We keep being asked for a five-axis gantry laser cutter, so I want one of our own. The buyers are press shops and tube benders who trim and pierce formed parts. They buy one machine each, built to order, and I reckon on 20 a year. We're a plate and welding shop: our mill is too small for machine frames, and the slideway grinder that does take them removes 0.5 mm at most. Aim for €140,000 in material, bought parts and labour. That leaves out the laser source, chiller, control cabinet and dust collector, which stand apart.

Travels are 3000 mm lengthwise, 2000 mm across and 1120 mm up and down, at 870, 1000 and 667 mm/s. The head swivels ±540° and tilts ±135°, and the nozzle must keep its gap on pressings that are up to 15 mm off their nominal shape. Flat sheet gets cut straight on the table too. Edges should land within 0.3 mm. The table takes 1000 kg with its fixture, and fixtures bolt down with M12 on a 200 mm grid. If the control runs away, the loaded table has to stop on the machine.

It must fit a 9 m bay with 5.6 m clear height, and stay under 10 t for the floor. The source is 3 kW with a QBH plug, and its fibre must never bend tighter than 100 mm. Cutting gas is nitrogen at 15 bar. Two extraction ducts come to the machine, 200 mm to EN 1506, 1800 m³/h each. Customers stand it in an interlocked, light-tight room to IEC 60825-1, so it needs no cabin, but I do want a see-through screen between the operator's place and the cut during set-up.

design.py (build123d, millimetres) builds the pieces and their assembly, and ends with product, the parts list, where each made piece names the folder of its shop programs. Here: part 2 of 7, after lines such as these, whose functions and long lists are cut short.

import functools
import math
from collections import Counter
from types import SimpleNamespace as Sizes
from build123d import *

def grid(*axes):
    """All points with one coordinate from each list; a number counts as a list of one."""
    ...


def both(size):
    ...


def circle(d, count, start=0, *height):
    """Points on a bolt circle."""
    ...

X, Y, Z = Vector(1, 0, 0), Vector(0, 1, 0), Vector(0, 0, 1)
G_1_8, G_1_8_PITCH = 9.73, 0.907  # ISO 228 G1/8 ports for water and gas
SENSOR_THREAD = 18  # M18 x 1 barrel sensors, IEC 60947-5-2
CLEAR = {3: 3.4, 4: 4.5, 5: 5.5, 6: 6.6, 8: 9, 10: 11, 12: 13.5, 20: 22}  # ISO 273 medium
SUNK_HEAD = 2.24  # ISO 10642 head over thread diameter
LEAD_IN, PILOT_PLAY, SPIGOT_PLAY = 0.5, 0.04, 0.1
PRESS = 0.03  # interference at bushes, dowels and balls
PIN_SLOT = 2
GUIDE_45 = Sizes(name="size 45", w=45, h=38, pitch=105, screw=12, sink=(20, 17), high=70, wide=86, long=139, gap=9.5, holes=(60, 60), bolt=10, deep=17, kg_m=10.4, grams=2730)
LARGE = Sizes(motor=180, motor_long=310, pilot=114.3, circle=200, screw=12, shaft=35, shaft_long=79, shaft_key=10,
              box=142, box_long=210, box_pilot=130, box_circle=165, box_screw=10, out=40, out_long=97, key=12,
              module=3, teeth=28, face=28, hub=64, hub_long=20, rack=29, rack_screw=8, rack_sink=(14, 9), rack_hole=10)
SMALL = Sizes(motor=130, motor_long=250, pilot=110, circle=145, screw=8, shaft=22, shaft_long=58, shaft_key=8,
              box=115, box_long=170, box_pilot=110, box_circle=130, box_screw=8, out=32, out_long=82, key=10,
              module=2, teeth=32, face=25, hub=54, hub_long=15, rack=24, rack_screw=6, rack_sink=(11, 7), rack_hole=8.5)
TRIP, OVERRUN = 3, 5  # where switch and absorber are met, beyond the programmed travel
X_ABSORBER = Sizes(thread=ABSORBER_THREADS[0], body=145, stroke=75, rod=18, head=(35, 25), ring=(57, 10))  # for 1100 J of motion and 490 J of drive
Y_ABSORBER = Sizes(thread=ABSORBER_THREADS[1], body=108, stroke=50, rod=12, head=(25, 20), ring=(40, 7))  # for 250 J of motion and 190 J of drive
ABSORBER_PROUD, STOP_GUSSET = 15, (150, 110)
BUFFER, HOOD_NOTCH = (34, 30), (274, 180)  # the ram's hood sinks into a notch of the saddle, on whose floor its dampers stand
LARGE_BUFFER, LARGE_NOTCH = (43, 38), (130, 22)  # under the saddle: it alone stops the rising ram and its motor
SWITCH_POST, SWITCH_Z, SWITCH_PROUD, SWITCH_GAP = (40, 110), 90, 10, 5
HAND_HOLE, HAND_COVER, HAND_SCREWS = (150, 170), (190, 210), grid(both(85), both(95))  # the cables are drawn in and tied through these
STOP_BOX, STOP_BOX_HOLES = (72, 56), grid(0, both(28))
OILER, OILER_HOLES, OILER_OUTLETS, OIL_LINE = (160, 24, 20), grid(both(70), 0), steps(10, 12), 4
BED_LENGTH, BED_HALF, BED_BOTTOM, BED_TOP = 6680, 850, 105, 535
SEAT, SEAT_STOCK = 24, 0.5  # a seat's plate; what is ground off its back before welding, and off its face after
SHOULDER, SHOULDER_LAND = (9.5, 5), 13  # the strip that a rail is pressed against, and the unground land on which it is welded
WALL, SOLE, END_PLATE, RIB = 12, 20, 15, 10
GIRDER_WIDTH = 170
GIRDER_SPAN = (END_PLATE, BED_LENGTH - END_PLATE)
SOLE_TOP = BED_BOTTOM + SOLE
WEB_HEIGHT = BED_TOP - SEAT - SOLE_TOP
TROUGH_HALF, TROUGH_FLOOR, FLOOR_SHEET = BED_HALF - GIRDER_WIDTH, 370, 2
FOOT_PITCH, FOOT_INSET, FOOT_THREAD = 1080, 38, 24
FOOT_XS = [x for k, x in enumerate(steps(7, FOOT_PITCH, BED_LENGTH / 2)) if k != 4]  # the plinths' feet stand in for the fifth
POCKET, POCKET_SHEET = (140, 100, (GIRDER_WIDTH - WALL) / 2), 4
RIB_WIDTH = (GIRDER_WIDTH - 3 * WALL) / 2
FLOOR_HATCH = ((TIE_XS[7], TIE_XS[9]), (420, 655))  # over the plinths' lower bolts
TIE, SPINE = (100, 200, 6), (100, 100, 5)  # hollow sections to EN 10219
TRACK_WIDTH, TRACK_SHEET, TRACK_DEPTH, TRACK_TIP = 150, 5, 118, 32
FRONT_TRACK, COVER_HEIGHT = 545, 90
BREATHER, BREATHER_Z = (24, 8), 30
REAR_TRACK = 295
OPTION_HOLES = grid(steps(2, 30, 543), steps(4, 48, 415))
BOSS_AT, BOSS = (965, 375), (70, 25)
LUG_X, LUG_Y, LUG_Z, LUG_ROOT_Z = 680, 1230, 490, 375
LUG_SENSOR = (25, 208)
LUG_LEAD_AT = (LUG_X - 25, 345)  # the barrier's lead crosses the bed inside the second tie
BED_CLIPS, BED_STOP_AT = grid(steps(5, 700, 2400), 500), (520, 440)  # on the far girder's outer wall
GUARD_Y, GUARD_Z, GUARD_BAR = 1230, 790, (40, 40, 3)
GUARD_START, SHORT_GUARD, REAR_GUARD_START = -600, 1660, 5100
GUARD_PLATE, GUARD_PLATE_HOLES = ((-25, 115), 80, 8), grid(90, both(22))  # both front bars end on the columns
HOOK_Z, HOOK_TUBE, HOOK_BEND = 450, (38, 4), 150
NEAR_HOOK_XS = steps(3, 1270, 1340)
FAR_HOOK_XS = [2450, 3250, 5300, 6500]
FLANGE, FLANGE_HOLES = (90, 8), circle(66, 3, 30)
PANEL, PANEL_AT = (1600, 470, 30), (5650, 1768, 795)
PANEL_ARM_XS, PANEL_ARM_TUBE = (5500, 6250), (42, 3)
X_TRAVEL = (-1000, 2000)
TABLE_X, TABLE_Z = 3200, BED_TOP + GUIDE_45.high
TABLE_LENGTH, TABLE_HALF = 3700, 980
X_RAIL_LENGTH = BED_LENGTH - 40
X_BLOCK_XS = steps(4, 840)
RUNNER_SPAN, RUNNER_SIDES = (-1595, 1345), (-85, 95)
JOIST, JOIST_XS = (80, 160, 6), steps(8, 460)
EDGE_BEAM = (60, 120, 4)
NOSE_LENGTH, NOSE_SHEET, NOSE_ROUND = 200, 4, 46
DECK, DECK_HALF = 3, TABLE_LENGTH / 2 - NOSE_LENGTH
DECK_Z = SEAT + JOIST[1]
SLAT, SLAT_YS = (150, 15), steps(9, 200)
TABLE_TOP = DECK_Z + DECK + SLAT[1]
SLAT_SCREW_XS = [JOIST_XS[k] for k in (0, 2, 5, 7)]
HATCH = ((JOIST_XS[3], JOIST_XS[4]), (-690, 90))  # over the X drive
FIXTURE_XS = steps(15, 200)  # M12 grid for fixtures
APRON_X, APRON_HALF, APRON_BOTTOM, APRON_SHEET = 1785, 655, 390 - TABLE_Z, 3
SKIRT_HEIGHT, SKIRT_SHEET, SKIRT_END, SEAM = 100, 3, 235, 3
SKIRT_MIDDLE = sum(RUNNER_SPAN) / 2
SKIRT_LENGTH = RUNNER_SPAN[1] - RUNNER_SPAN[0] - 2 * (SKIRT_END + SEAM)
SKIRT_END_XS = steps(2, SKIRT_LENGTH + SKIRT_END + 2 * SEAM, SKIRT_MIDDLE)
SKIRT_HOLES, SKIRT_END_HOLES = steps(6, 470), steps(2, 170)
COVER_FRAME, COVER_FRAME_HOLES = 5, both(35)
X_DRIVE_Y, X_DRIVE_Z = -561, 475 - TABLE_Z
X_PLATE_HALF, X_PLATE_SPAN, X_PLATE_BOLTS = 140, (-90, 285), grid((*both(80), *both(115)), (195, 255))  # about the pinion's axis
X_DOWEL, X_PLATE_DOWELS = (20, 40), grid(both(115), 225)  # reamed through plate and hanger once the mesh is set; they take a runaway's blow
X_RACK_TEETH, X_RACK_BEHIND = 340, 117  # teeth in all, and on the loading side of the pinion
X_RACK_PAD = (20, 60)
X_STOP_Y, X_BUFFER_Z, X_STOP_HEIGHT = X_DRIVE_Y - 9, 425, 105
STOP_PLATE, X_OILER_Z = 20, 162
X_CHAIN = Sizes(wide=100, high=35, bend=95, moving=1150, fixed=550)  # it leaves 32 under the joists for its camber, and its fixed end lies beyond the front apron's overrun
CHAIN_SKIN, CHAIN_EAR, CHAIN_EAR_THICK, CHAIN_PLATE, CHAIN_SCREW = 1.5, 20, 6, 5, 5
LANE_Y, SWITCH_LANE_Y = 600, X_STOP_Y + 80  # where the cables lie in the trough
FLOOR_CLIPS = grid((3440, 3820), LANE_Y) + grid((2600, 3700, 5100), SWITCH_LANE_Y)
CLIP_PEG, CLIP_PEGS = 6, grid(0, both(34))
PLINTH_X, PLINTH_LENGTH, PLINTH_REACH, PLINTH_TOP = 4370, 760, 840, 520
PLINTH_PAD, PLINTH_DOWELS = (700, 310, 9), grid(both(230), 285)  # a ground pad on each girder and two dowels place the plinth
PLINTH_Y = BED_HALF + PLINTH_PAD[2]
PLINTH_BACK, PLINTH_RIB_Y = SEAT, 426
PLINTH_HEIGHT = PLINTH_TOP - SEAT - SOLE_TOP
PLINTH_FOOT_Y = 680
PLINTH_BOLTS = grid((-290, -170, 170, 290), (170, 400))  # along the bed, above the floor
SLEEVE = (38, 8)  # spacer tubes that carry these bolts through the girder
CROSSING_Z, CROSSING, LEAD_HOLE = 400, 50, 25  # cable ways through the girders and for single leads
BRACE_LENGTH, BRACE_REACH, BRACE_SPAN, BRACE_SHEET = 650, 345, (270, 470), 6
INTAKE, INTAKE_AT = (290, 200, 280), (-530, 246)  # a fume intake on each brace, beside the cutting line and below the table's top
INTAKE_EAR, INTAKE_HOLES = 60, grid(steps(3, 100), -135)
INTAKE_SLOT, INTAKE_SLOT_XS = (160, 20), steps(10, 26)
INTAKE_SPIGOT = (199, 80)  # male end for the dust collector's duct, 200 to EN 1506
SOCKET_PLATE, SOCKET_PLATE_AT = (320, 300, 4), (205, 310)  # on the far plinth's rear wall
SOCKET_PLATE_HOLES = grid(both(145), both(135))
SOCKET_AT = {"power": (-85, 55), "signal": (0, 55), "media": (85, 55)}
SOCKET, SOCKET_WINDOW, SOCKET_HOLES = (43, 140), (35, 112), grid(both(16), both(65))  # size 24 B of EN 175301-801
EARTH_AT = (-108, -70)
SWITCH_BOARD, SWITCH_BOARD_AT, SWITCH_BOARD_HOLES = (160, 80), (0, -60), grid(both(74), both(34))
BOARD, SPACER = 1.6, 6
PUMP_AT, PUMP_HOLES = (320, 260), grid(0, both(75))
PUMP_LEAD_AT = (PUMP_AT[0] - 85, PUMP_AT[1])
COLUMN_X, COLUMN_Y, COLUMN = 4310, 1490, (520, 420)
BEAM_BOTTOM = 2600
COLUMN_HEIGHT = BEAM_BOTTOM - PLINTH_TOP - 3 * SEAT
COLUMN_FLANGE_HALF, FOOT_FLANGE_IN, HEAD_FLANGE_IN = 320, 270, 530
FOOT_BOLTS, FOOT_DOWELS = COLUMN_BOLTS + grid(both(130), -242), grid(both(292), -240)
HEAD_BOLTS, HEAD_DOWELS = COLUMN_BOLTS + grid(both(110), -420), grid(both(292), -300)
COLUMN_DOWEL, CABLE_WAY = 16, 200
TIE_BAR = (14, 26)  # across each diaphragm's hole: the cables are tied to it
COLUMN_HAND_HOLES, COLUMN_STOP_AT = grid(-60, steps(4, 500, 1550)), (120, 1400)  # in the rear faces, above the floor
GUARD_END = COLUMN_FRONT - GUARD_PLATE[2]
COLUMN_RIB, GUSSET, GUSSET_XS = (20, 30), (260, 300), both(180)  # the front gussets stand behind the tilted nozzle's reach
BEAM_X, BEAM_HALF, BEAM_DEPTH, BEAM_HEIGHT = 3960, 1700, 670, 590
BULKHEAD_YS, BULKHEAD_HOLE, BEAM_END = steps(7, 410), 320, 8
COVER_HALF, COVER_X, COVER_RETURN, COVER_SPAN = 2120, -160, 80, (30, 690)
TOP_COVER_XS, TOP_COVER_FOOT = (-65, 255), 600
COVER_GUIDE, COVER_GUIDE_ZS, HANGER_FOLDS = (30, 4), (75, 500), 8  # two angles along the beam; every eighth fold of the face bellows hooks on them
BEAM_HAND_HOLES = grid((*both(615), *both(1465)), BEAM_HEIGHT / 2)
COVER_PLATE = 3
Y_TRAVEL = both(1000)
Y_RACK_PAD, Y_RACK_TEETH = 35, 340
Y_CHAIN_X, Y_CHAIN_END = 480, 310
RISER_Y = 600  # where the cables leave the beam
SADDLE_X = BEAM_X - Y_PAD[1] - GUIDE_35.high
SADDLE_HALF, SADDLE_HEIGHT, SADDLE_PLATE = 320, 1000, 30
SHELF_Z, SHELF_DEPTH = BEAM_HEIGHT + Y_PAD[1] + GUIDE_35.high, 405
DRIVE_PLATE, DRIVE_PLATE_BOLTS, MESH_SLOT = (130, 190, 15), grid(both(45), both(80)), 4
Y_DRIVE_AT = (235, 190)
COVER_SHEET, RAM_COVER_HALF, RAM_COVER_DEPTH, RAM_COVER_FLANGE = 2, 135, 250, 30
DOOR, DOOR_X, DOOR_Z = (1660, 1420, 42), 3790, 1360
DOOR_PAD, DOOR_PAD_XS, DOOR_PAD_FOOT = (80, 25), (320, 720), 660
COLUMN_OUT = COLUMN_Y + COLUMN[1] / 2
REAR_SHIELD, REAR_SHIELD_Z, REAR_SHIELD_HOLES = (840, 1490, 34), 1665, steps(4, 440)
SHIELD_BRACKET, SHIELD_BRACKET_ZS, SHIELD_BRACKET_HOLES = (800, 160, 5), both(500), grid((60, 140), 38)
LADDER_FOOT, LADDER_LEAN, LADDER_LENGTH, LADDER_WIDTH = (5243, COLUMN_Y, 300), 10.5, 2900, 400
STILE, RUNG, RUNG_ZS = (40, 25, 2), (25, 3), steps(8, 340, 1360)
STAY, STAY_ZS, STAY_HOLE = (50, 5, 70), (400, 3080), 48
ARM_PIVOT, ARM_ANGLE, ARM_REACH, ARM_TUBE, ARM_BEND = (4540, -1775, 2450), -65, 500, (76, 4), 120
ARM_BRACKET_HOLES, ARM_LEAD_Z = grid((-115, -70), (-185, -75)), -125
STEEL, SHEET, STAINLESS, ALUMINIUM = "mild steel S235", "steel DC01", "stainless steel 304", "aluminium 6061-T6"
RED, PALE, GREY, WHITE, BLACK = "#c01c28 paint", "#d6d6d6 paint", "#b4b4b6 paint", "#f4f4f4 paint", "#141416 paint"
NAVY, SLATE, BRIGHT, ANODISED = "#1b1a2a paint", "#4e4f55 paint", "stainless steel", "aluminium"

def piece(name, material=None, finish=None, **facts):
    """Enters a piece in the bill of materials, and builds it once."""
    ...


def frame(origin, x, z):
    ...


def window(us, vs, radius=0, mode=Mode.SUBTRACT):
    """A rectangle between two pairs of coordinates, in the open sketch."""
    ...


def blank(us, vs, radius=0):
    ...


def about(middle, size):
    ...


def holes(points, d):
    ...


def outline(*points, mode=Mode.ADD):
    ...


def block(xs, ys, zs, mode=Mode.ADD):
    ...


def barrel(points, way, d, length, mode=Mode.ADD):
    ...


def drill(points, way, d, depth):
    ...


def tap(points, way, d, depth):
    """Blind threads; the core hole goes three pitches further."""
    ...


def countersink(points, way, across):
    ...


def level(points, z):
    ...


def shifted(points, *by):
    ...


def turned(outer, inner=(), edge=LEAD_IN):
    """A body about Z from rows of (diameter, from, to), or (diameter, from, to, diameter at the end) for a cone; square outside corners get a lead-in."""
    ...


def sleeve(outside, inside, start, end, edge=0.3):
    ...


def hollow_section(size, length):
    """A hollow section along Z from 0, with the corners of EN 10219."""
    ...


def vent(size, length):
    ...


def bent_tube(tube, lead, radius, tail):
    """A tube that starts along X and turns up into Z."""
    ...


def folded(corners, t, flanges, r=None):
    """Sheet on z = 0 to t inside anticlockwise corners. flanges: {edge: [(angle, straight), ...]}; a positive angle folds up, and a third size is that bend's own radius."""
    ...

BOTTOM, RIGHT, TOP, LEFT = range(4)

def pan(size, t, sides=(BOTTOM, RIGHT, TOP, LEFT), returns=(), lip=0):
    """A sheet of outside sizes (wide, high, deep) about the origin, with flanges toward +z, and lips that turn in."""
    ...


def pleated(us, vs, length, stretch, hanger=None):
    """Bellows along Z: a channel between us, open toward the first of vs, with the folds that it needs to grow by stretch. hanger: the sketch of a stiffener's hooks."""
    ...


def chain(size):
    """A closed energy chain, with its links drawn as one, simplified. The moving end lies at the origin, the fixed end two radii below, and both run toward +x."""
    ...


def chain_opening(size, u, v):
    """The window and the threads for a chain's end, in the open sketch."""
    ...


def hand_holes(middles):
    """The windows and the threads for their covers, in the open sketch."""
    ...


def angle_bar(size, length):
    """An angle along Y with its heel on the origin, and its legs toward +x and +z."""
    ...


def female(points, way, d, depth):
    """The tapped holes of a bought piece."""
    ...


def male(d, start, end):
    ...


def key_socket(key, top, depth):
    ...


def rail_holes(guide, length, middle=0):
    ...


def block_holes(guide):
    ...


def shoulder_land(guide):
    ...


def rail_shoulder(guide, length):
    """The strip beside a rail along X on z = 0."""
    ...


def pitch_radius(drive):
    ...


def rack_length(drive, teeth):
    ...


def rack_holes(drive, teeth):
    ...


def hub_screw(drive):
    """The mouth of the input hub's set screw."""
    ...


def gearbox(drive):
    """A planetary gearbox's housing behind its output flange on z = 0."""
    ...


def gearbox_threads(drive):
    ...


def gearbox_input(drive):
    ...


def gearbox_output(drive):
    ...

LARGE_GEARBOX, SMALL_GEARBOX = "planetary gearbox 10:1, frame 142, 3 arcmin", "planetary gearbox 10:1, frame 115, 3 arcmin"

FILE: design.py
@piece("Large gear input", "steel", "steel", bought=LARGE_GEARBOX, grams=900, threads=female([hub_screw(LARGE)], X, 8, 11))
def make_large_gear_input():
    return gearbox_input(LARGE)


@piece("Large gear output", "steel", "steel", bought=LARGE_GEARBOX, grams=4500)
def make_large_gear_output():
    return gearbox_output(LARGE)


@piece("Small gearbox", "steel", SLATE, bought=SMALL_GEARBOX, grams=5200, threads=gearbox_threads(SMALL))
def make_small_gearbox():
    return gearbox(SMALL)


@piece("Small gear input", "steel", "steel", bought=SMALL_GEARBOX, grams=500, threads=female([hub_screw(SMALL)], X, 8, 11))
def make_small_gear_input():
    return gearbox_input(SMALL)


@piece("Small gear output", "steel", "steel", bought=SMALL_GEARBOX, grams=2200)
def make_small_gear_output():
    return gearbox_output(SMALL)


def absorber_reach(size):
    """From the stop's face to the absorber's head."""
    return ABSORBER_PROUD + size.stroke + size.head[1]


def absorber(size):
    """It stands on the stop's face, z = 0, with its front lock ring; ring, body and rod are drawn as one."""
    neck = ABSORBER_PROUD + size.stroke
    with BuildPart() as part:
        turned([(size.thread, ABSORBER_PROUD - size.body, 0), (size.ring[0], 0, size.ring[1]), (size.thread, size.ring[1], ABSORBER_PROUD),
                (size.rod, ABSORBER_PROUD, neck), (size.head[0], neck, absorber_reach(size))], edge=1)
    return part.part


@piece("X absorber", "steel", "blackened steel", bought="hydraulic safety shock absorber M45 x 1.5, stroke 75, 2000 J", grams=1700,
       threads=male(X_ABSORBER.thread, 0, ABSORBER_PROUD - X_ABSORBER.body))
def make_x_absorber():
    return absorber(X_ABSORBER)


@piece("Y absorber", "steel", "blackened steel", bought="hydraulic safety shock absorber M33 x 1.5, stroke 50, 620 J", grams=650,
       threads=male(Y_ABSORBER.thread, 0, ABSORBER_PROUD - Y_ABSORBER.body))
def make_y_absorber():
    return absorber(Y_ABSORBER)


@piece("X lock ring", "steel", "blackened steel", bought="lock ring M45 x 1.5", grams=75, threads=female([(0, 0, 0)], Z, X_ABSORBER.thread, X_ABSORBER.ring[1]))
def make_x_lock_ring():
    return ring_part(X_ABSORBER.ring[0], X_ABSORBER.thread, 0, X_ABSORBER.ring[1])


@piece("Y lock ring", "steel", "blackened steel", bought="lock ring M33 x 1.5", grams=22, threads=female([(0, 0, 0)], Z, Y_ABSORBER.thread, Y_ABSORBER.ring[1]))
def make_y_lock_ring():
    return ring_part(Y_ABSORBER.ring[0], Y_ABSORBER.thread, 0, Y_ABSORBER.ring[1])


def buffer(size, thread):
    with BuildPart() as part:
        turned([(thread, -12, 0), (size[0], 0, size[1])], edge=1)
    return part.part


@piece("Small buffer", "rubber", "black rubber", bought="elastomer safety damper 34 x 30, stroke 14, 87 J, with M8 stud", grams=30, threads=male(8, 0, -12))
def make_small_buffer():
    return buffer(BUFFER, 8)


@piece("Large buffer", "rubber", "black rubber", bought="elastomer safety damper 43 x 38, stroke 18, 140 J, with M8 stud", grams=50, threads=male(8, 0, -12))
def make_large_buffer():
    return buffer(LARGE_BUFFER, 8)


def stop_gusset():
    long, high = STOP_GUSSET
    with BuildPart() as part:
        with BuildSketch():
            outline((0, 0), (long, 0), (long, 10), (10, high), (0, high))
        extrude(amount=WALL / 2, both=True)
    return part.part


@piece("Stop gusset", STEEL, RED)
def make_stop_gusset():
    return stop_gusset()


@piece("Beam gusset", STEEL, WHITE, folder="stop_gusset")
def make_beam_gusset():
    return stop_gusset()


def switch_post():
    with BuildPart() as part:
        with BuildSketch(Plane.XZ):
            blank(both(SWITCH_POST[0] / 2), (0, SWITCH_POST[1]))
            holes([(0, SWITCH_Z)], SENSOR_THREAD)
        extrude(amount=STOP_PLATE / 2, both=True)
    return part.part


@piece("Switch post", STEEL, RED)
def make_switch_post():
    return switch_post()


@piece("Beam post", STEEL, WHITE, folder="switch_post")
def make_beam_post():
    return switch_post()


SENSOR_TAIL = 25


def barrel_sensor(reach):
    """A threaded sensor, set in its tapped hole and locked by its nut on z = 0; the two are drawn as one."""
    with BuildPart() as part:
        with BuildSketch():
            RegularPolygon(12, 6, major_radius=False)
        extrude(amount=5)
        barrel([(0, 0, 0)], -Z, SENSOR_THREAD, reach)
        barrel([(0, 0, 0)], Z, 12, SENSOR_TAIL)
    return part.part


@piece("Limit switch", "brass", "chrome", bought="inductive limit switch M18, 24 V, range 8 mm on all metals", grams=60, threads=male(SENSOR_THREAD, 0, -25))
def make_limit_switch():
    return barrel_sensor(STOP_PLATE + SWITCH_PROUD)


@piece("Ram switch", "brass", "chrome", bought="inductive limit switch M18, 24 V, range 8 mm", grams=80, threads=male(SENSOR_THREAD, 0, -40))
def make_ram_switch():
    return barrel_sensor(SADDLE_PLATE + 14)


@piece("Light barrier", "brass", "chrome", bought="retro-reflective photoelectric sensor M18, 24 V, range 4 m", grams=60, threads=male(SENSOR_THREAD, 0, -25))
def make_light_barrier():
    return barrel_sensor(WALL + 18)


@piece("Reflector", "acrylic", "red plastic", bought="prism reflector 40 with M18 stud", grams=15, threads=male(SENSOR_THREAD, 0, -WALL))
def make_reflector():
    with BuildPart() as part:
        turned([(SENSOR_THREAD, -WALL, 0), (40, 0, 7)], edge=1)
    return part.part


@piece("Oiler", "aluminium", "aluminium", bought="oil metering block with ten outlets for 4 mm tube", grams=260)
def make_oiler():
    with BuildPart() as part:
        with BuildSketch():
            RectangleRounded(*OILER[:2], 2)
            holes(OILER_HOLES, CLEAR[5])
        extrude(amount=OILER[2])
    return part.part


@piece("Floor clip", "PA6", "black plastic", bought="cable bridge 50 x 16 with two barbed push-in pegs", grams=8)
def make_floor_clip():
    """The pegs' barbs are drawn as they lie pressed in their holes."""
    with BuildPart() as part:
        with BuildSketch(Plane.YZ):
            blank(both(42), (0, 1.5))
            blank(both(26.5), (0, 17))
            window(both(25), (0, 15.5))
        extrude(amount=10, both=True)
        barrel(level(CLIP_PEGS, 0), -Z, CLIP_PEG + PRESS, 6)
    return part.part


def grommet(hole):
    """It is pushed into a hole up to its lip on z = 0."""
    with BuildPart() as part:
        turned([(hole + 0.4, -WALL, 0), (hole + 8, 0, 3)], [(hole - 6, -WALL, 3)], 0.8)
    return part.part


@piece("Small grommet", "rubber NBR", "black rubber", bought="push-in cable grommet 25", grams=5)
def make_small_grommet():
    return grommet(LEAD_HOLE)


@piece("Large grommet", "rubber NBR", "black rubber", bought="push-in cable grommet 50", grams=11)
def make_large_grommet():
    return grommet(CROSSING)


# ================================================================ bed
def girder_plate():
    """The blank of a girder's upright plate, on the sole's top, with the ways for the plinth's bolts and the cables."""
    blank(GIRDER_SPAN, (0, WEB_HEIGHT))
    holes(shifted(PLINTH_BOLTS, PLINTH_X, -SOLE_TOP), CLEAR[20])
    holes([(PLINTH_X, CROSSING_Z - SOLE_TOP)], CROSSING)
    holes(shifted([LUG_LEAD_AT], 0, -SOLE_TOP), LEAD_HOLE)


def pocket_notch(middle):
    window(about(middle, POCKET[0] + 0.4), (-1, POCKET[1]))


def girder_side(flange_xs, extra, extra_thread):
    with BuildPart() as part:
        with BuildSketch(Plane.XZ):
            girder_plate()
            for x in FOOT_XS:
                pocket_notch(x)
            holes([p for x in flange_xs for p in shifted(FLANGE_HOLES, x, HOOK_Z - SOLE_TOP)], 8)
            holes(shifted(extra, 0, -SOLE_TOP), extra_thread)
        extrude(amount=WALL / 2, both=True)
    return part.part


@piece("Girder sole", STEEL, RED)
def make_girder_sole():
    with BuildPart() as part:
        with BuildSketch():
            blank(GIRDER_SPAN, both(GIRDER_WIDTH / 2))
            holes(grid(FOOT_XS, GIRDER_WIDTH / 2 - FOOT_INSET), FOOT_THREAD)
        extrude(amount=SOLE / 2, both=True)
    return part.part


@piece("Girder cap", STEEL, RED)
def make_girder_cap():
    with BuildPart() as part:
        with BuildSketch():
            blank(GIRDER_SPAN, both(GIRDER_WIDTH / 2))
            holes(grid(rail_holes(GUIDE_45, X_RAIL_LENGTH, BED_LENGTH / 2), 0), GUIDE_45.screw)
        extrude(amount=-SEAT)
        block(GIRDER_SPAN, shoulder_land(GUIDE_45), (0, SEAT_STOCK))
    return part.part


@piece("X shoulder", STEEL, RED)
def make_x_shoulder():
    return rail_shoulder(GUIDE_45, X_RAIL_LENGTH / 2 - 2)


@piece("Girder web", STEEL, RED)
def make_girder_web():
    with BuildPart() as part:
        with BuildSketch(Plane.XZ):
            girder_plate()
        extrude(amount=WALL / 2, both=True)
    return part.part


@piece("Near girder side", STEEL, RED)
def make_near_girder_side():
    return girder_side(NEAR_HOOK_XS, OPTION_HOLES, 8)


@piece("Far girder side", STEEL, RED)
def make_far_girder_side():
    return girder_side([*FAR_HOOK_XS, *PANEL_ARM_XS], BED_CLIPS + shifted(STOP_BOX_HOLES, *BED_STOP_AT), 4)


@piece("Girder rib", STEEL, RED)
def make_girder_rib():
    with BuildPart() as part:
        with BuildSketch(Plane.YZ) as sketch:
            blank(both(RIB_WIDTH / 2), (0, WEB_HEIGHT))
            chamfer(sketch.vertices(), 10)
        extrude(amount=RIB / 2, both=True)
    return part.part


@piece("Girder sleeve", STEEL, RED)
def make_girder_sleeve():
    with BuildPart() as part:
        sleeve(SLEEVE[0], SLEEVE[0] - 2 * SLEEVE[1], 0, RIB_WIDTH, 0)
    return part.part


@piece("Plinth pad", STEEL, RED)
def make_plinth_pad():
    with BuildPart() as part:
        with BuildSketch(Plane.XZ):
            blank(both(PLINTH_PAD[0] / 2), about(PLINTH_DOWELS[0][1], PLINTH_PAD[1]), 10)
            holes(PLINTH_BOLTS, CLEAR[20])
            holes(PLINTH_DOWELS, COLUMN_DOWEL - PRESS)
            holes([(0, CROSSING_Z)], CROSSING)
        extrude(amount=PLINTH_PAD[2] / 2, both=True)
    return part.part


@piece("Foot pocket", STEEL, BLACK)
def make_foot_pocket():
    with BuildPart() as part:
        pan(POCKET, POCKET_SHEET)
        drill([(0, -POCKET[1] / 2, POCKET[2] - FOOT_INSET)], Y, FOOT_THREAD + 2, POCKET_SHEET)
    return part.part


@piece("Bed tie", STEEL, RED)
def make_bed_tie():
    with BuildPart() as part:
        hollow_section(TIE, 2 * TROUGH_HALF)
        vent(TIE, 2 * TROUGH_HALF)
    return part.part


SPINE_LENGTH = FOOT_PITCH / 2 - TIE[0]


@piece("Bed spine", STEEL, RED)
def make_bed_spine():
    with BuildPart() as part:
        hollow_section(SPINE, SPINE_LENGTH)
        vent(SPINE, SPINE_LENGTH)
    return part.part


@piece("Trough floor", SHEET, RED)
def make_trough_floor():
    """Each cable bridge has a round hole for one peg and a slot for the other."""
    with BuildPart() as part:
        with BuildSketch():
            blank(GIRDER_SPAN, both(TROUGH_HALF))
            holes(shifted(FLOOR_CLIPS, *CLIP_PEGS[0]), CLIP_PEG)
            with Locations(*shifted(FLOOR_CLIPS, *CLIP_PEGS[1])):
                SlotCenterToCenter(PIN_SLOT, CLIP_PEG, rotation=90, mode=Mode.SUBTRACT)
            for side in both(1):
                window(FLOOR_HATCH[0], [side * y for y in FLOOR_HATCH[1]], 6)
        extrude(amount=-FLOOR_SHEET)
    return part.part


@piece("Floor hatch", SHEET, RED)
def make_floor_hatch():
    """It lies loose on three ties, flush with the floor, and is lifted by its finger hole."""
    with BuildPart() as part:
        with BuildSketch():
            RectangleRounded(*[end - start - 0.6 for start, end in FLOOR_HATCH], 6)
            holes([(FOOT_PITCH / 4, 0)], LEAD_HOLE)
        extrude(amount=-FLOOR_SHEET)
    return part.part


@piece("Bed end", STEEL, RED)
def make_bed_end():
    with BuildPart() as part:
        with BuildSketch(Plane.YZ):
            blank(both(BED_HALF), (0, BED_TOP - BED_BOTTOM))
            window(both(TROUGH_HALF), (TROUGH_FLOOR - BED_BOTTOM, BED_TOP))
        extrude(amount=END_PLATE / 2, both=True)
    return part.part


def track(length):
    """A channel with tapered legs that carries the folded way cover beyond the bed."""
    with BuildPart() as part:
        half = TRACK_WIDTH / 2 - 2 * TRACK_SHEET
        leg = [(90, TRACK_DEPTH - 2 * TRACK_SHEET)]
        folded([(0, -half), (length, -half), (length, half), (0, half)], TRACK_SHEET, {BOTTOM: leg, TOP: leg})
        with BuildSketch(Plane.XZ):
            outline((0, TRACK_DEPTH), (length, TRACK_TIP), (length, TRACK_DEPTH))
        extrude(amount=TRACK_WIDTH, both=True, mode=Mode.SUBTRACT)
    return part.part


@piece("Front track", STEEL, RED)
def make_front_track():
    return track(FRONT_TRACK)


@piece("Rear track", STEEL, RED)
def make_rear_track():
    return track(REAR_TRACK)


@piece("Track tip", STEEL, RED)
def make_track_tip():
    with BuildPart() as part:
        with BuildSketch(Plane.YZ):
            blank(both(TRACK_WIDTH / 2), (-TRACK_TIP, COVER_HEIGHT), 4)
            holes([(0, BREATHER_Z)], G_1_8)
        extrude(amount=TRACK_SHEET / 2, both=True)
    return part.part


@piece("Breather", "brass", BRIGHT, bought="sintered breather plug G1/8", grams=20, threads=male(G_1_8, 0, -TRACK_SHEET))
def make_breather():
    with BuildPart() as part:
        turned([(G_1_8, -TRACK_SHEET, 0), (BREATHER[0], 0, BREATHER[1])], edge=1)
        key_socket(6, BREATHER[1], 4)
    return part.part


@piece("Lifting boss", STEEL, RED)
def make_lifting_boss():
    with BuildPart() as part:
        turned([(BOSS[0], 0, BOSS[1])], edge=2)
        drill([(0, 0, 0)], Z, 24, BOSS[1])
    return part.part


@piece("Lug arm", STEEL, RED)
def make_lug_arm():
    reach, rise = LUG_Y - WALL / 2 - BED_HALF, LUG_Z - LUG_ROOT_Z
    with BuildPart() as part:
        with BuildSketch(Plane.YZ):
            outline((0, -35), (reach, rise), (reach, rise + 60), (0, 35))
        extrude(amount=WALL / 2, both=True)
    return part.part


@piece("Lug", STEEL, RED)
def make_lug():
    with BuildPart() as part:
        with BuildSketch(Plane.XZ) as sketch:
            outline((-100, 0), (20, 0), (20, 175), (60, 175), (60, 240), (-60, 240))
            fillet(sketch.vertices().group_by(Axis.Y)[-1].sort_by(Axis.X)[0], 50)
            holes([LUG_SENSOR], SENSOR_THREAD)
        extrude(amount=WALL / 2, both=True)
    return part.part


X_RACK_AT = frame((TABLE_X - X_RACK_BEHIND * math.pi * LARGE.module, X_RACK_PAD[0] - TROUGH_HALF, TABLE_Z + X_DRIVE_Z + pitch_radius(LARGE)), X, Y)


def rack_pad(drive, teeth, ys, thick):
    """A ground bar under a rack, in the rack's own frame."""
    with BuildPart() as part:
        with BuildSketch():
            blank((0, round(rack_length(drive, teeth))), ys)
            holes(rack_holes(drive, teeth), drive.rack_screw)
        extrude(amount=-thick)
    return part.part


@piece("X rack pad", STEEL, RED)
def make_x_rack_pad():
    return rack_pad(LARGE, X_RACK_TEETH, (-28, X_RACK_PAD[1] - 28), X_RACK_PAD[0])


@piece("X stop", STEEL, RED)
def make_x_stop():
    y = X_STOP_Y + TROUGH_HALF
    with BuildPart() as part:
        with BuildSketch(Plane.YZ):
            blank((0, y + 40), (0, X_STOP_HEIGHT))
            holes([(y, X_BUFFER_Z - TROUGH_FLOOR)], X_ABSORBER.thread + 1)
        extrude(amount=STOP_PLATE / 2, both=True)
    return part.part


X_CHAIN_RISE = X_CHAIN.high / 2 + 2

X_CHAIN_DROP = TABLE_Z + SEAT - TROUGH_FLOOR - X_CHAIN_RISE - 2 * X_CHAIN.bend


def x_chain_plate(reach):
    with BuildPart() as part:
        with BuildSketch(Plane.YZ):
            blank(both(X_CHAIN.wide / 2 + CHAIN_EAR), (0, reach + X_CHAIN_RISE + 4))
            chain_opening(X_CHAIN, 0, reach)
        extrude(amount=-CHAIN_PLATE)
    return part.part


@piece("X chain plate", STEEL, BLACK)
def make_x_chain_plate():
    return x_chain_plate(X_CHAIN_RISE)


@piece("X chain hanger", STEEL, BLACK)
def make_x_chain_hanger():
    return x_chain_plate(X_CHAIN_DROP)


@piece("Foot", "steel", BLACK, bought="levelling foot M24, pad 130", grams=4200, threads=male(FOOT_THREAD, 100, 165))
def make_foot():
    with BuildPart() as part:
        turned([(130, 0, 14), (130, 14, 30, 100), (100, 30, 45, 62), (62, 45, 100), (FOOT_THREAD, 100, 165)], edge=2)
    return part.part


@piece("Tube flange", STAINLESS, BRIGHT)
def make_tube_flange():
    with BuildPart() as part:
        with BuildSketch():
            Circle(FLANGE[0] / 2)
            holes(FLANGE_HOLES, CLEAR[8])
            holes([(0, 0)], 14)
        extrude(amount=FLANGE[1] / 2, both=True)
    return part.part


HOOK_PATH = (GUARD_Y - BED_HALF - FLANGE[1] - HOOK_BEND, HOOK_BEND, GUARD_Z - GUARD_BAR[1] / 2 - HOOK_Z - HOOK_BEND)
PANEL_ARM_PATH = (PANEL_AT[1] - PANEL_ARM_TUBE[0] / 2 - BED_HALF - FLANGE[1] - HOOK_BEND, HOOK_BEND, 400)


@piece("Guard hook", STAINLESS, BRIGHT)
def make_guard_hook():
    with BuildPart() as part:
        bent_tube(HOOK_TUBE, *HOOK_PATH)
    return part.part


@piece("Long guard bar", STAINLESS, WHITE)
def make_long_guard_bar():
    with BuildPart() as part:
        hollow_section(GUARD_BAR, GUARD_END - GUARD_START)
    return part.part


@piece("Short guard bar", STAINLESS, WHITE)
def make_short_guard_bar():
    with BuildPart() as part:
        hollow_section(GUARD_BAR, SHORT_GUARD)
    return part.part


@piece("Guard plate", STAINLESS, WHITE)
def make_guard_plate():
    reach, high, t = GUARD_PLATE
    with BuildPart() as part:
        with BuildSketch(Plane.YZ):
            blank(reach, both(high / 2), 8)
            holes(GUARD_PLATE_HOLES, CLEAR[8])
        extrude(amount=t / 2, both=True)
    return part.part


def tube_plug(size):
    """Its ribs, 1 mm over the bore, are drawn as they lie pressed in the tube."""
    w, h, wall = size
    with BuildPart() as part:
        with BuildSketch():
            RectangleRounded(w, h, 2 * wall)
        extrude(amount=3)
        with BuildSketch():
            RectangleRounded(w - 2 * wall, h - 2 * wall, wall)
        extrude(amount=-12)
    return part.part


@piece("Bar plug", "HDPE", "black plastic", bought="ribbed tube plug 40 x 40", grams=14)
def make_bar_plug():
    return tube_plug(GUARD_BAR)


@piece("Stile plug", "HDPE", "black plastic", bought="ribbed tube plug 40 x 25", grams=9)
def make_stile_plug():
    return tube_plug(STILE)


@piece("Panel arm", STAINLESS, BRIGHT)
def make_panel_arm():
    with BuildPart() as part:
        bent_tube(PANEL_ARM_TUBE, *PANEL_ARM_PATH)
    return part.part


@piece("Arm plug", "HDPE", "black plastic", bought="ribbed round tube plug 42", grams=12)
def make_arm_plug():
    """Its ribs, 1 mm over the bore, are drawn as they lie pressed in the tube."""
    with BuildPart() as part:
        turned([(PANEL_ARM_TUBE[0] - 2 * PANEL_ARM_TUBE[1], -12, 0), (PANEL_ARM_TUBE[0] - 1, 0, 3)], edge=1)
    return part.part


@piece("Rear panel", STAINLESS, "#949498 paint")
def make_rear_panel():
    with BuildPart() as part:
        pan(PANEL, COVER_SHEET)
    return part.part


FRONT_COVER_SPAN = (-FRONT_TRACK, TABLE_X + RUNNER_SPAN[0] - COVER_FRAME)
REAR_COVER_SPAN = (TABLE_X + RUNNER_SPAN[1] + COVER_FRAME, BED_LENGTH + REAR_TRACK)


def way_cover(span, stretch):
    with BuildPart() as part:
        pleated(both(TRACK_WIDTH / 2), (1, COVER_HEIGHT), span[1] - span[0], stretch)
    return part.part


@piece("Front bellows", "fabric", "black fabric", bought="pleated way cover 150 x 90, to 4200 long", grams=1900)
def make_front_bellows():
    return way_cover(FRONT_COVER_SPAN, X_TRAVEL[1])


@piece("Rear bellows", "fabric", "black fabric", bought="pleated way cover 150 x 90, to 3400 long", grams=1900)
def make_rear_bellows():
    return way_cover(REAR_COVER_SPAN, -X_TRAVEL[0])


# ================================================================ table
SKIRT_SCREW_XS = [SKIRT_MIDDLE + x for x in SKIRT_HOLES] + [end + x for end in SKIRT_END_XS for x in SKIRT_END_HOLES]
X_BLOCK_SCREWS = [p for x in X_BLOCK_XS for p in shifted(block_holes(GUIDE_45), x, 0)]
JOIST_HALF = TABLE_HALF - EDGE_BEAM[0]


@piece("Runner", STEEL, NAVY)
def make_runner():
    with BuildPart() as part:
        with BuildSketch():
            blank(RUNNER_SPAN, RUNNER_SIDES)
            holes(X_BLOCK_SCREWS, CLEAR[GUIDE_45.bolt])
        extrude(amount=SEAT / 2, both=True)
        tap(grid(SKIRT_SCREW_XS, RUNNER_SIDES[1], 0), -Y, 6, 14)
        for x, way in zip(RUNNER_SPAN, (X, -X)):
            tap(grid(x, COVER_FRAME_HOLES, 0), way, 6, 14)
    return part.part


def joist(tapped):
    with BuildPart() as part:
        hollow_section(JOIST, 2 * JOIST_HALF)
        if tapped:
            drill(grid(0, JOIST[1] / 2, [JOIST_HALF + y for y in SLAT_YS]), -Y, 6, JOIST[2])
    return part.part


@piece("Joist", STEEL, NAVY)
def make_joist():
    return joist(False)


@piece("Tapped joist", STEEL, NAVY)
def make_tapped_joist():
    return joist(True)


@piece("Edge beam", STEEL, NAVY)
def make_edge_beam():
    with BuildPart() as part:
        hollow_section(EDGE_BEAM, 2 * DECK_HALF)
    return part.part


NOSE_OUTSIDE = NOSE_ROUND + NOSE_SHEET


@piece("Nose", STEEL, NAVY)
def make_nose():
    u, v = TABLE_HALF - NOSE_SHEET, EDGE_BEAM[1] / 2 - NOSE_OUTSIDE
    leg = [(90, NOSE_LENGTH - NOSE_OUTSIDE)]
    with BuildPart() as part:
        folded([(-u, -v), (u, -v), (u, v), (-u, v)], NOSE_SHEET, {BOTTOM: leg, TOP: leg}, NOSE_ROUND)
    return part.part


@piece("Nose cheek", STEEL, NAVY)
def make_nose_cheek():
    with BuildPart() as part:
        with BuildSketch(Plane.XZ) as sketch:
            blank((0, NOSE_LENGTH), both(EDGE_BEAM[1] / 2))
            fillet(sketch.vertices().group_by(Axis.X)[-1], NOSE_OUTSIDE)
        extrude(amount=NOSE_SHEET / 2, both=True)
    return part.part


def apron(over_cables):
    with BuildPart() as part:
        with BuildSketch(Plane.YZ):
            blank(both(APRON_HALF), (APRON_BOTTOM, TABLE_TOP - EDGE_BEAM[1]))
            window((-APRON_HALF, X_STOP_Y + 50), (APRON_BOTTOM, BED_TOP + 20 - TABLE_Z))  # clears rack and stops
            if over_cables:
                window((LANE_Y - 45, APRON_HALF), (APRON_BOTTOM, CROSSING_Z + 35 - TABLE_Z))
        extrude(amount=APRON_SHEET / 2, both=True)
    return part.part


@piece("Front apron", STEEL, NAVY)
def make_front_apron():
    return apron(False)


@piece("Rear apron", STEEL, NAVY)
def make_rear_apron():
    return apron(True)


@piece("Motor hanger", STEEL, NAVY)
def make_motor_hanger():
    with BuildPart() as part:
        with BuildSketch(Plane.XZ):
            blank(both(JOIST_XS[4] - JOIST[0] / 2), (SEAT + 10 - X_DRIVE_Z, DECK_Z - 10 - X_DRIVE_Z))
            holes(X_PLATE_BOLTS, 12)
            holes(X_PLATE_DOWELS, X_DOWEL[0] - PRESS)
            holes(shifted(OILER_HOLES, 0, X_OILER_Z - X_DRIVE_Z), 5)
        extrude(amount=STOP_PLATE)
    return part.part


@piece("X motor plate", STEEL, "blackened steel")
def make_x_motor_plate():
    with BuildPart() as part:
        with BuildSketch():
            blank(both(X_PLATE_HALF), X_PLATE_SPAN, 10)
            holes([(0, 0)], LARGE.box_pilot + PILOT_PLAY)
            holes(circle(LARGE.box_circle, 4, 45), CLEAR[LARGE.box_screw])
            holes(X_PLATE_DOWELS, X_DOWEL[0])
            with Locations(*X_PLATE_BOLTS):
                SlotCenterToCenter(MESH_SLOT, CLEAR[12], rotation=90, mode=Mode.SUBTRACT)
        extrude(amount=SEAT)
    return part.part


@piece("Deck", STEEL, BLACK)
def make_deck():
    with BuildPart() as part:
        with BuildSketch():
            blank(both(DECK_HALF - 1), both(JOIST_HALF - 1))
            holes(grid(SLAT_SCREW_XS, SLAT_YS), 10)
            window(*HATCH, 6)
        extrude(amount=DECK)
    return part.part


@piece("Deck hatch", STEEL, BLACK)
def make_deck_hatch():
    """It lies loose on two joists, and four slats keep it down."""
    with BuildPart() as part:
        with BuildSketch():
            blank(*[(start + 0.3, end - 0.3) for start, end in HATCH], 6)
        extrude(amount=DECK)
    return part.part


@piece("Slat", STEEL, NAVY)
def make_slat():
    with BuildPart() as part:
        with BuildSketch():
            blank(both(DECK_HALF - 2), both(SLAT[0] / 2))
            holes(grid(SLAT_SCREW_XS, 0), CLEAR[6])
            holes(grid(FIXTURE_XS, 0), 12)
        extrude(amount=SLAT[1])
        countersink(grid(SLAT_SCREW_XS, 0, SLAT[1]), -Z, SUNK_HEAD * 6)
    return part.part


def skirt(length, screws):
    with BuildPart() as part:
        with BuildSketch(Plane.XZ):
            blank(both(length / 2), (SEAT / 2 - SKIRT_HEIGHT, SEAT / 2 - 1), 3)
            holes(grid(screws, 0), CLEAR[6])
        extrude(amount=SKIRT_SHEET / 2, both=True)
    return part.part


@piece("Skirt", STEEL, SLATE)
def make_skirt():
    return skirt(SKIRT_LENGTH, SKIRT_HOLES)


@piece("Skirt end", STEEL, SLATE)
def make_skirt_end():
    return skirt(SKIRT_END, SKIRT_END_HOLES)


@piece("Table cover frame", STEEL, BLACK)
def make_table_cover_frame():
    with BuildPart() as part:
        with BuildSketch(Plane.YZ):
            blank(both(TRACK_WIDTH / 2), (2, GUIDE_45.high + SEAT - 1))
            window(both(GUIDE_45.w / 2 + 3), (0, GUIDE_45.h + 3))
            window(both(shoulder_land(GUIDE_45)[1] + 3), (0, SEAT_STOCK + SHOULDER[1] + 3))
            holes(grid(COVER_FRAME_HOLES, GUIDE_45.high + SEAT / 2), CLEAR[6])
        extrude(amount=COVER_FRAME)
        countersink(grid(COVER_FRAME, COVER_FRAME_HOLES, GUIDE_45.high + SEAT / 2), -X, SUNK_HEAD * 6)
    return part.part


@piece("X chain", "PA6", "black plastic", bought="closed energy chain 100 x 35, R95, with strain relief at both ends", grams=1400, flexible=True)
def make_x_chain():
    with BuildPart() as part:
        chain(X_CHAIN)
    return part.part


# ================================================================ plinths, about the middle of their face on the bed
COLUMN_ON_PLINTH = (COLUMN_X - PLINTH_X, COLUMN_Y - PLINTH_Y)
PLINTH_FEET = grid(both(PLINTH_LENGTH / 2 - FOOT_INSET), PLINTH_FOOT_Y)
STAY_YS = [COLUMN_Y + y for y in both(LADDER_WIDTH / 2 + STAY[1] - STAY_HOLE)]


@piece("Plinth sole", STEEL, RED)
def make_plinth_sole():
    with BuildPart() as part:
        with BuildSketch():
            blank(both(PLINTH_LENGTH / 2), (0, PLINTH_REACH))
            holes(PLINTH_FEET, FOOT_THREAD)
        extrude(amount=SOLE / 2, both=True)
    return part.part


@piece("Plinth top", STEEL, RED)
def make_plinth_top():
    with BuildPart() as part:
        with BuildSketch():
            blank(both(PLINTH_LENGTH / 2), (0, PLINTH_REACH))
            holes(shifted(FOOT_BOLTS, *COLUMN_ON_PLINTH), 20)
            holes(shifted(FOOT_DOWELS, *COLUMN_ON_PLINTH), COLUMN_DOWEL - PRESS)
            holes([COLUMN_ON_PLINTH], CABLE_WAY)
            holes(shifted(PUMP_HOLES, *PUMP_AT), 8)
            holes([PUMP_LEAD_AT], CROSSING)
        extrude(amount=SEAT / 2, both=True)
    return part.part


@piece("Plinth back", STEEL, RED)
def make_plinth_back():
    with BuildPart() as part:
        with BuildSketch(Plane.XZ):
            blank(both(PLINTH_LENGTH / 2), (0, PLINTH_HEIGHT))
            holes(shifted(PLINTH_BOLTS, 0, -SOLE_TOP), 20)
            holes(shifted(PLINTH_DOWELS, 0, -SOLE_TOP), COLUMN_DOWEL)
            holes([(0, CROSSING_Z - SOLE_TOP)], CROSSING)
        extrude(amount=PLINTH_BACK / 2, both=True)
    return part.part


@piece("Plinth face", STEEL, RED)
def make_plinth_face():
    with BuildPart() as part:
        block(both(PLINTH_LENGTH / 2), both(WALL / 2), (0, PLINTH_HEIGHT))
    return part.part


@piece("Plinth rib", STEEL, RED)
def make_plinth_rib():
    with BuildPart() as part:
        with BuildSketch(Plane.XZ):
            blank(both(PLINTH_LENGTH / 2 - WALL), (0, PLINTH_HEIGHT))
            holes([(COLUMN_ON_PLINTH[0], PLINTH_HEIGHT / 2)], CABLE_WAY)
        extrude(amount=WALL / 2, both=True)
    return part.part


def plinth_end(sockets):
    with BuildPart() as part:
        with BuildSketch(Plane.YZ):
            blank((PLINTH_BACK, PLINTH_REACH - WALL), (0, PLINTH_HEIGHT))
            pocket_notch(PLINTH_FOOT_Y)
            if sockets:
                y, z = SOCKET_PLATE_AT[0], SOCKET_PLATE_AT[1] - SOLE_TOP
                window(about(y, SOCKET_PLATE[0] - 60), about(z, SOCKET_PLATE[1] - 50), 12)
                holes(shifted(SOCKET_PLATE_HOLES, y, z), 6)
                holes(shifted(grid(STAY_YS, STAY_ZS[0]), -PLINTH_Y, -SOLE_TOP), 10)
        extrude(amount=WALL / 2, both=True)
    return part.part


@piece("Plinth end", STEEL, RED)
def make_plinth_end():
    return plinth_end(False)


@piece("Socket wall", STEEL, RED)
def make_socket_wall():
    return plinth_end(True)


BRACE_X = -PLINTH_LENGTH / 2 - BRACE_LENGTH
BRACE_ANGLE = math.atan2(BRACE_REACH, BRACE_LENGTH)


@piece("Brace deck", STEEL, RED)
def make_brace_deck():
    with BuildPart() as part:
        with BuildSketch():
            outline((0, 0), (BRACE_LENGTH, 0), (BRACE_LENGTH, BRACE_REACH))
            holes(shifted(INTAKE_HOLES, INTAKE_AT[0] - BRACE_X, INTAKE_AT[1]), 6)
        extrude(amount=BRACE_SHEET / 2, both=True)
    return part.part


@piece("Brace face", STEEL, RED)
def make_brace_face():
    start = math.ceil(BRACE_SHEET / math.tan(BRACE_ANGLE))
    end = math.floor(math.hypot(BRACE_LENGTH, BRACE_REACH) - BRACE_SHEET * math.tan(BRACE_ANGLE))
    with BuildPart() as part:
        block((start, end), (-BRACE_SHEET, 0), both((BRACE_SPAN[1] - BRACE_SPAN[0]) / 2 - BRACE_SHEET))
    return part.part


@piece("Intake shell", SHEET, RED)
def make_intake_shell():
    """Its outer wall lies on z = 0; one flange is the slotted lid, the other the floor with its ear."""
    (long, wide, high), t = INTAKE, COVER_SHEET
    x, y = long / 2, high / 2 - 2 * t
    with BuildPart() as part:
        folded([(-x, -y), (x, -y), (x, y), (-x, y)], t, {TOP: [(90, wide - 2 * t)], BOTTOM: [(90, wide + INTAKE_EAR - 2 * t)]})
        drill([(0, 0, 0)], Z, INTAKE_SPIGOT[0] - 2 * t, t)
        drill([(u, -high / 2, wide / 2 - v) for u, v in INTAKE_HOLES], Y, CLEAR[6], t)
        with BuildSketch(Plane.XZ.offset(-high / 2)):
            with Locations(*grid(INTAKE_SLOT_XS, wide / 2)):
                SlotOverall(*INTAKE_SLOT, rotation=90)
        extrude(amount=t, mode=Mode.SUBTRACT)
    return part.part


@piece("Intake wall", SHEET, RED)
def make_intake_wall():
    """The inner wall and both ends; their corners are cut to clear the shell's bends."""
    (long, wide, high), t = INTAKE, COVER_SHEET
    with BuildPart() as part:
        pan((long, high - 2 * t, wide - t), t, (LEFT, RIGHT))
        chamfer(part.edges().filter_by(Axis.X).group_by(Axis.Z)[-1], t)
    return part.part


@piece("Intake spigot", STEEL, RED)
def make_intake_spigot():
    with BuildPart() as part:
        sleeve(INTAKE_SPIGOT[0], INTAKE_SPIGOT[0] - 2 * COVER_SHEET, 0, INTAKE_SPIGOT[1], 0)
    return part.part


SOCKET_SCREWS = [p for at in SOCKET_AT.values() for p in shifted(SOCKET_HOLES, *at)]
SWITCH_BOARD_SCREWS = shifted(SWITCH_BOARD_HOLES, *SWITCH_BOARD_AT)


@piece("Socket plate", STEEL, "zinc steel")
def make_socket_plate():
    with BuildPart() as part:
        with BuildSketch():
            RectangleRounded(*SOCKET_PLATE[:2], 8)
            holes([*SOCKET_PLATE_HOLES, EARTH_AT], CLEAR[6])
            for u, v in SOCKET_AT.values():
                window(about(u, SOCKET_WINDOW[0]), about(v, SOCKET_WINDOW[1]), 1)
            holes(SOCKET_SCREWS, 4)
            holes(SWITCH_BOARD_SCREWS, 3)
        extrude(amount=SOCKET_PLATE[2])
    return part.part


def socket_housing():
    """A bulkhead housing with its insert, open toward its cable hood."""
    with BuildPart() as part:
        with BuildSketch():
            RectangleRounded(*SOCKET, 3)
            holes(SOCKET_HOLES, CLEAR[4])
        extrude(amount=4)
        block(both(SOCKET[0] / 2 - 5), both(SOCKET[1] / 2 - 16), (-SOCKET_PLATE[2] - 10, 28))
        block(both(SOCKET[0] / 2 - 8), both(SOCKET[1] / 2 - 19), (14, 28), Mode.SUBTRACT)
        block(both(3), (0, SOCKET[1] / 2 - 18), (14, 22))
    return part.part


@piece("Power socket", "aluminium", SLATE, bought="keyed power inlet socket for six servo drives, 500 V 35 A", grams=220)
def make_power_socket():
    return socket_housing()


@piece("Signal socket", "aluminium", SLATE, bought="keyed socket for 24 V supply, encoders and safety circuit", grams=220)
def make_signal_socket():
    return socket_housing()


@piece("Entry frame", "PA6", "black plastic", bought="split entry frame with grommets for fibre and hoses", grams=110)
def make_entry_frame():
    return socket_housing()


@piece("Earth lug", "copper", "zinc steel", bought="toothed ring terminal M6 for 6 mm2", grams=3)
def make_earth_lug():
    with BuildPart() as part:
        with BuildSketch():
            Circle(6)
            blank(both(3), (0, 22))
            holes([(0, 0)], 6.4)
        extrude(amount=1)
        barrel([(0, 12, 3.2)], Y, 6, 10)
    return part.part


def bare_board(size, screws):
    with BuildPart() as part:
        with BuildSketch():
            RectangleRounded(*size, 3)
            holes(screws, 3.2)
        extrude(amount=BOARD)
    return part.part


@piece("Switch board", "FR4", "green plastic")
def make_switch_board():
    return bare_board(SWITCH_BOARD, SWITCH_BOARD_HOLES)


@piece("Board spacer", "brass", "brass", bought="spacer sleeve 3.2 x 6 x 6", grams=1)
def make_board_spacer():
    with BuildPart() as part:
        sleeve(6, 3.2, 0, SPACER, 0)
    return part.part


@piece("Oil pump", "aluminium", GREY, bought="central lubrication pump 24 V 20 W with 2 litre tank, pressure switch and level switch", grams=3200)
def make_oil_pump():
    with BuildPart() as part:
        with BuildSketch():
            RectangleRounded(100, 175, 8)
            holes(PUMP_HOLES, CLEAR[8])
        extrude(amount=6)
        with BuildSketch():
            RectangleRounded(96, 125, 12)
        extrude(amount=150)
        barrel([(0, 0, 150)], Z, 70, 50)
    return part.part


# ================================================================ columns, about the middle of their foot, with +y outward
def column_flange(inward, bolts, dowels, bolt_hole, dowel_hole=COLUMN_DOWEL):
    with BuildPart() as part:
        with BuildSketch():
            blank(both(COLUMN_FLANGE_HALF), (-inward, COLUMN[1] / 2))
            holes(bolts, bolt_hole)
            holes(dowels, dowel_hole)
            holes([(0, 0)], CABLE_WAY)
        extrude(amount=SEAT)
    return part.part


@piece("Column foot", STEEL, PALE)
def make_column_foot():
    return column_flange(FOOT_FLANGE_IN, FOOT_BOLTS, FOOT_DOWELS, CLEAR[20])


@piece("Column head", STEEL, GREY)
def make_column_head():
    return column_flange(HEAD_FLANGE_IN, HEAD_BOLTS, HEAD_DOWELS, CLEAR[20], COLUMN_DOWEL - PRESS)


@piece("Beam foot", STEEL, WHITE)
def make_beam_foot():
    return column_flange(HEAD_FLANGE_IN, HEAD_BOLTS, HEAD_DOWELS, 20)


COLUMN_BASE = PLINTH_TOP + SEAT
REAR_SHIELD_Y = -COLUMN_OUT + REAR_SHIELD[2] - 14


def column_face(drilled, rear):
    """drilled: {diameter: places, outward and above the floor}."""
    with BuildPart() as part:
        with BuildSketch(Plane.YZ):
            blank(both(COLUMN[1] / 2), (0, COLUMN_HEIGHT))
            hand_holes(shifted(COLUMN_HAND_HOLES, 0, -COLUMN_BASE) if rear else [])
            for d, places in drilled.items():
                holes(shifted(places, 0, -COLUMN_BASE), d)
        extrude(amount=WALL / 2, both=True)
    return part.part


@piece("Column face", STEEL, GREY)
def make_column_face():
    return column_face({8: shifted(GUARD_PLATE_HOLES, GUARD_Y - COLUMN_Y, GUARD_Z)}, False)


@piece("Column rear face", STEEL, GREY)
def make_column_rear_face():
    return column_face({4: shifted(STOP_BOX_HOLES, *COLUMN_STOP_AT), LEAD_HOLE: [COLUMN_STOP_AT]}, True)


@piece("Column shield face", STEEL, GREY)
def make_column_shield_face():
    return column_face({6: shifted(grid(0, REAR_SHIELD_HOLES), -REAR_SHIELD_Y - COLUMN_Y, REAR_SHIELD_Z),
                        8: [(COLUMN[1] / 2 - y, REAR_SHIELD_Z + z + up) for z in SHIELD_BRACKET_ZS for y, up in SHIELD_BRACKET_HOLES]}, True)


@piece("Hand cover", SHEET, GREY)
def make_hand_cover():
    with BuildPart() as part:
        with BuildSketch():
            RectangleRounded(*HAND_COVER, 10)
            holes(HAND_SCREWS, CLEAR[5])
        extrude(amount=COVER_SHEET)
    return part.part


DOOR_LEAD_AT = (DOOR_X + DOOR_PAD_XS[0] + 75, DOOR_Z - 110)


def column_side(arm):
    with BuildPart() as part:
        with BuildSketch(Plane.XZ):
            blank(both(COLUMN[0] / 2 - WALL), (0, COLUMN_HEIGHT))
            if arm:
                on_column = lambda points, x, z: [(COLUMN_X - x - u, z + v - COLUMN_BASE) for u, v in points]
                holes(on_column(ARM_BRACKET_HOLES, ARM_PIVOT[0], ARM_PIVOT[2]), 8)
                holes(on_column([(-25, ARM_LEAD_Z)], ARM_PIVOT[0], ARM_PIVOT[2]), 28)
                holes(on_column([(0, 0)], *DOOR_LEAD_AT), LEAD_HOLE)
        extrude(amount=WALL / 2, both=True)
    return part.part


@piece("Column side", STEEL, PALE)
def make_column_side():
    return column_side(False)


@piece("Column arm side", STEEL, PALE)
def make_column_arm_side():
    return column_side(True)


@piece("Column diaphragm", STEEL, PALE)
def make_column_diaphragm():
    with BuildPart() as part:
        with BuildSketch() as sketch:
            Rectangle(COLUMN[0] - 2 * WALL, COLUMN[1] - 2 * WALL)
            chamfer(sketch.vertices(), 20)
            holes([(0, 0)], CABLE_WAY)
            blank(both(CABLE_WAY / 2), TIE_BAR)
        extrude(amount=WALL / 2, both=True)
    return part.part


@piece("Column rib", STEEL, PALE)
def make_column_rib():
    with BuildPart() as part:
        block(both(COLUMN_RIB[0] / 2), (0, COLUMN_RIB[1]), (0, COLUMN_HEIGHT))
    return part.part


@piece("Column web", STEEL, GREY)
def make_column_web():
    with BuildPart() as part:
        with BuildSketch(Plane.YZ):
            outline((0, 0), (0, COLUMN_HEIGHT), (-GUSSET[0], COLUMN_HEIGHT), (-GUSSET[0], COLUMN_HEIGHT - 15),
                    (-COLUMN_RIB[1], COLUMN_HEIGHT - GUSSET[1]), (-COLUMN_RIB[1], 0))
        extrude(amount=COLUMN_RIB[0] / 2, both=True)
    return part.part


@piece("Column gusset", STEEL, "#8e8e94 paint")
def make_column_gusset():
    with BuildPart() as part:
        with BuildSketch(Plane.YZ):
            outline((0, 0), (-GUSSET[0], 0), (-GUSSET[0], -15), (-15, -GUSSET[1]), (0, -GUSSET[1]))
        extrude(amount=END_PLATE / 2, both=True)
    return part.part


# ================================================================ beam
BEAM_CABLES_X = COLUMN_X - BEAM_X
Y_RACK_AT = frame((Y_DRIVE_AT[0] + SADDLE_X - BEAM_X + pitch_radius(SMALL), Y_DRIVE_AT[1] - rack_length(SMALL, Y_RACK_TEETH) / 2, BEAM_HEIGHT + Y_RACK_PAD), Y, Z)
Y_STOP_Y = SADDLE_HALF + Y_TRAVEL[1] + OVERRUN + absorber_reach(Y_ABSORBER)
Y_POST_AT = (SADDLE_X + SHELF_DEPTH - BEAM_X + SWITCH_GAP + SWITCH_PROUD + STOP_PLATE / 2, SADDLE_HALF + Y_TRAVEL[1] + TRIP)
Y_STOP_LEAD = (Y_POST_AT[0] + 70, Y_POST_AT[1])


@piece("Beam floor", STEEL, WHITE)
def make_beam_floor():
    with BuildPart() as part:
        with BuildSketch():
            blank((0, BEAM_DEPTH), both(BEAM_HALF))
            holes(grid(BEAM_CABLES_X, both(COLUMN_Y)), CABLE_WAY)
        extrude(amount=WALL)
    return part.part


@piece("Beam roof", STEEL, WHITE)
def make_beam_roof():
    with BuildPart() as part:
        with BuildSketch():
            blank((0, BEAM_DEPTH), both(BEAM_HALF))
            holes([(Y_CHAIN_X, RISER_Y)], CABLE_WAY)
            holes(grid(Y_STOP_LEAD[0], both(Y_STOP_LEAD[1])), LEAD_HOLE)
        extrude(amount=-WALL)
    return part.part


def beam_wall(ladder):
    with BuildPart() as part:
        with BuildSketch(Plane.YZ):
            blank(both(BEAM_HALF), (WALL, BEAM_HEIGHT - WALL))
            if ladder:
                holes(grid(STAY_YS, STAY_ZS[1] - BEAM_BOTTOM), 10)
                hand_holes(BEAM_HAND_HOLES)
        extrude(amount=WALL)
    return part.part


@piece("Beam front", STEEL, WHITE)
def make_beam_front():
    return beam_wall(False)

@piece("Beam back", STEEL, WHITE)
def make_beam_back():
    return beam_wall(True)


@piece("Bulkhead", STEEL, WHITE)
def make_bulkhead():
    with BuildPart() as part:
        with BuildSketch(Plane.XZ) as sketch:
            Rectangle(BEAM_DEPTH - 2 * WALL, BEAM_HEIGHT - 2 * WALL)
            chamfer(sketch.vertices(), 20)
            holes([(0, 0)], BULKHEAD_HOLE)
        extrude(amount=RIB / 2, both=True)
    return part.part


@piece("Beam end", STEEL, WHITE)
def make_beam_end():
    with BuildPart() as part:
        with BuildSketch(Plane.XZ):
            blank((0, BEAM_DEPTH), (0, BEAM_HEIGHT))
            blank(TOP_COVER_XS, (BEAM_HEIGHT, COVER_SPAN[1]))
        extrude(amount=BEAM_END / 2, both=True)
    return part.part


COVER_END_Y = COVER_HALF - COVER_PLATE
GUIDE_LIPS = [(COVER_GUIDE_ZS[0] - COVER_GUIDE[0], COVER_GUIDE_ZS[0]), (COVER_GUIDE_ZS[1], COVER_GUIDE_ZS[1] + COVER_GUIDE[0])]


@piece("Cover guide", STEEL, WHITE)
def make_cover_guide():
    with BuildPart() as part:
        angle_bar((COVER_GUIDE[0], *COVER_GUIDE), 2 * COVER_END_Y)
    return part.part


@piece("Cover end", STEEL, BLACK)
def make_cover_end():
    with BuildPart() as part:
        with BuildSketch(Plane.XZ):
            blank((COVER_X, COVER_X + COVER_RETURN), COVER_SPAN)
            for lip in GUIDE_LIPS:
                blank((COVER_X, 0), lip)
        extrude(amount=COVER_PLATE / 2, both=True)
    return part.part
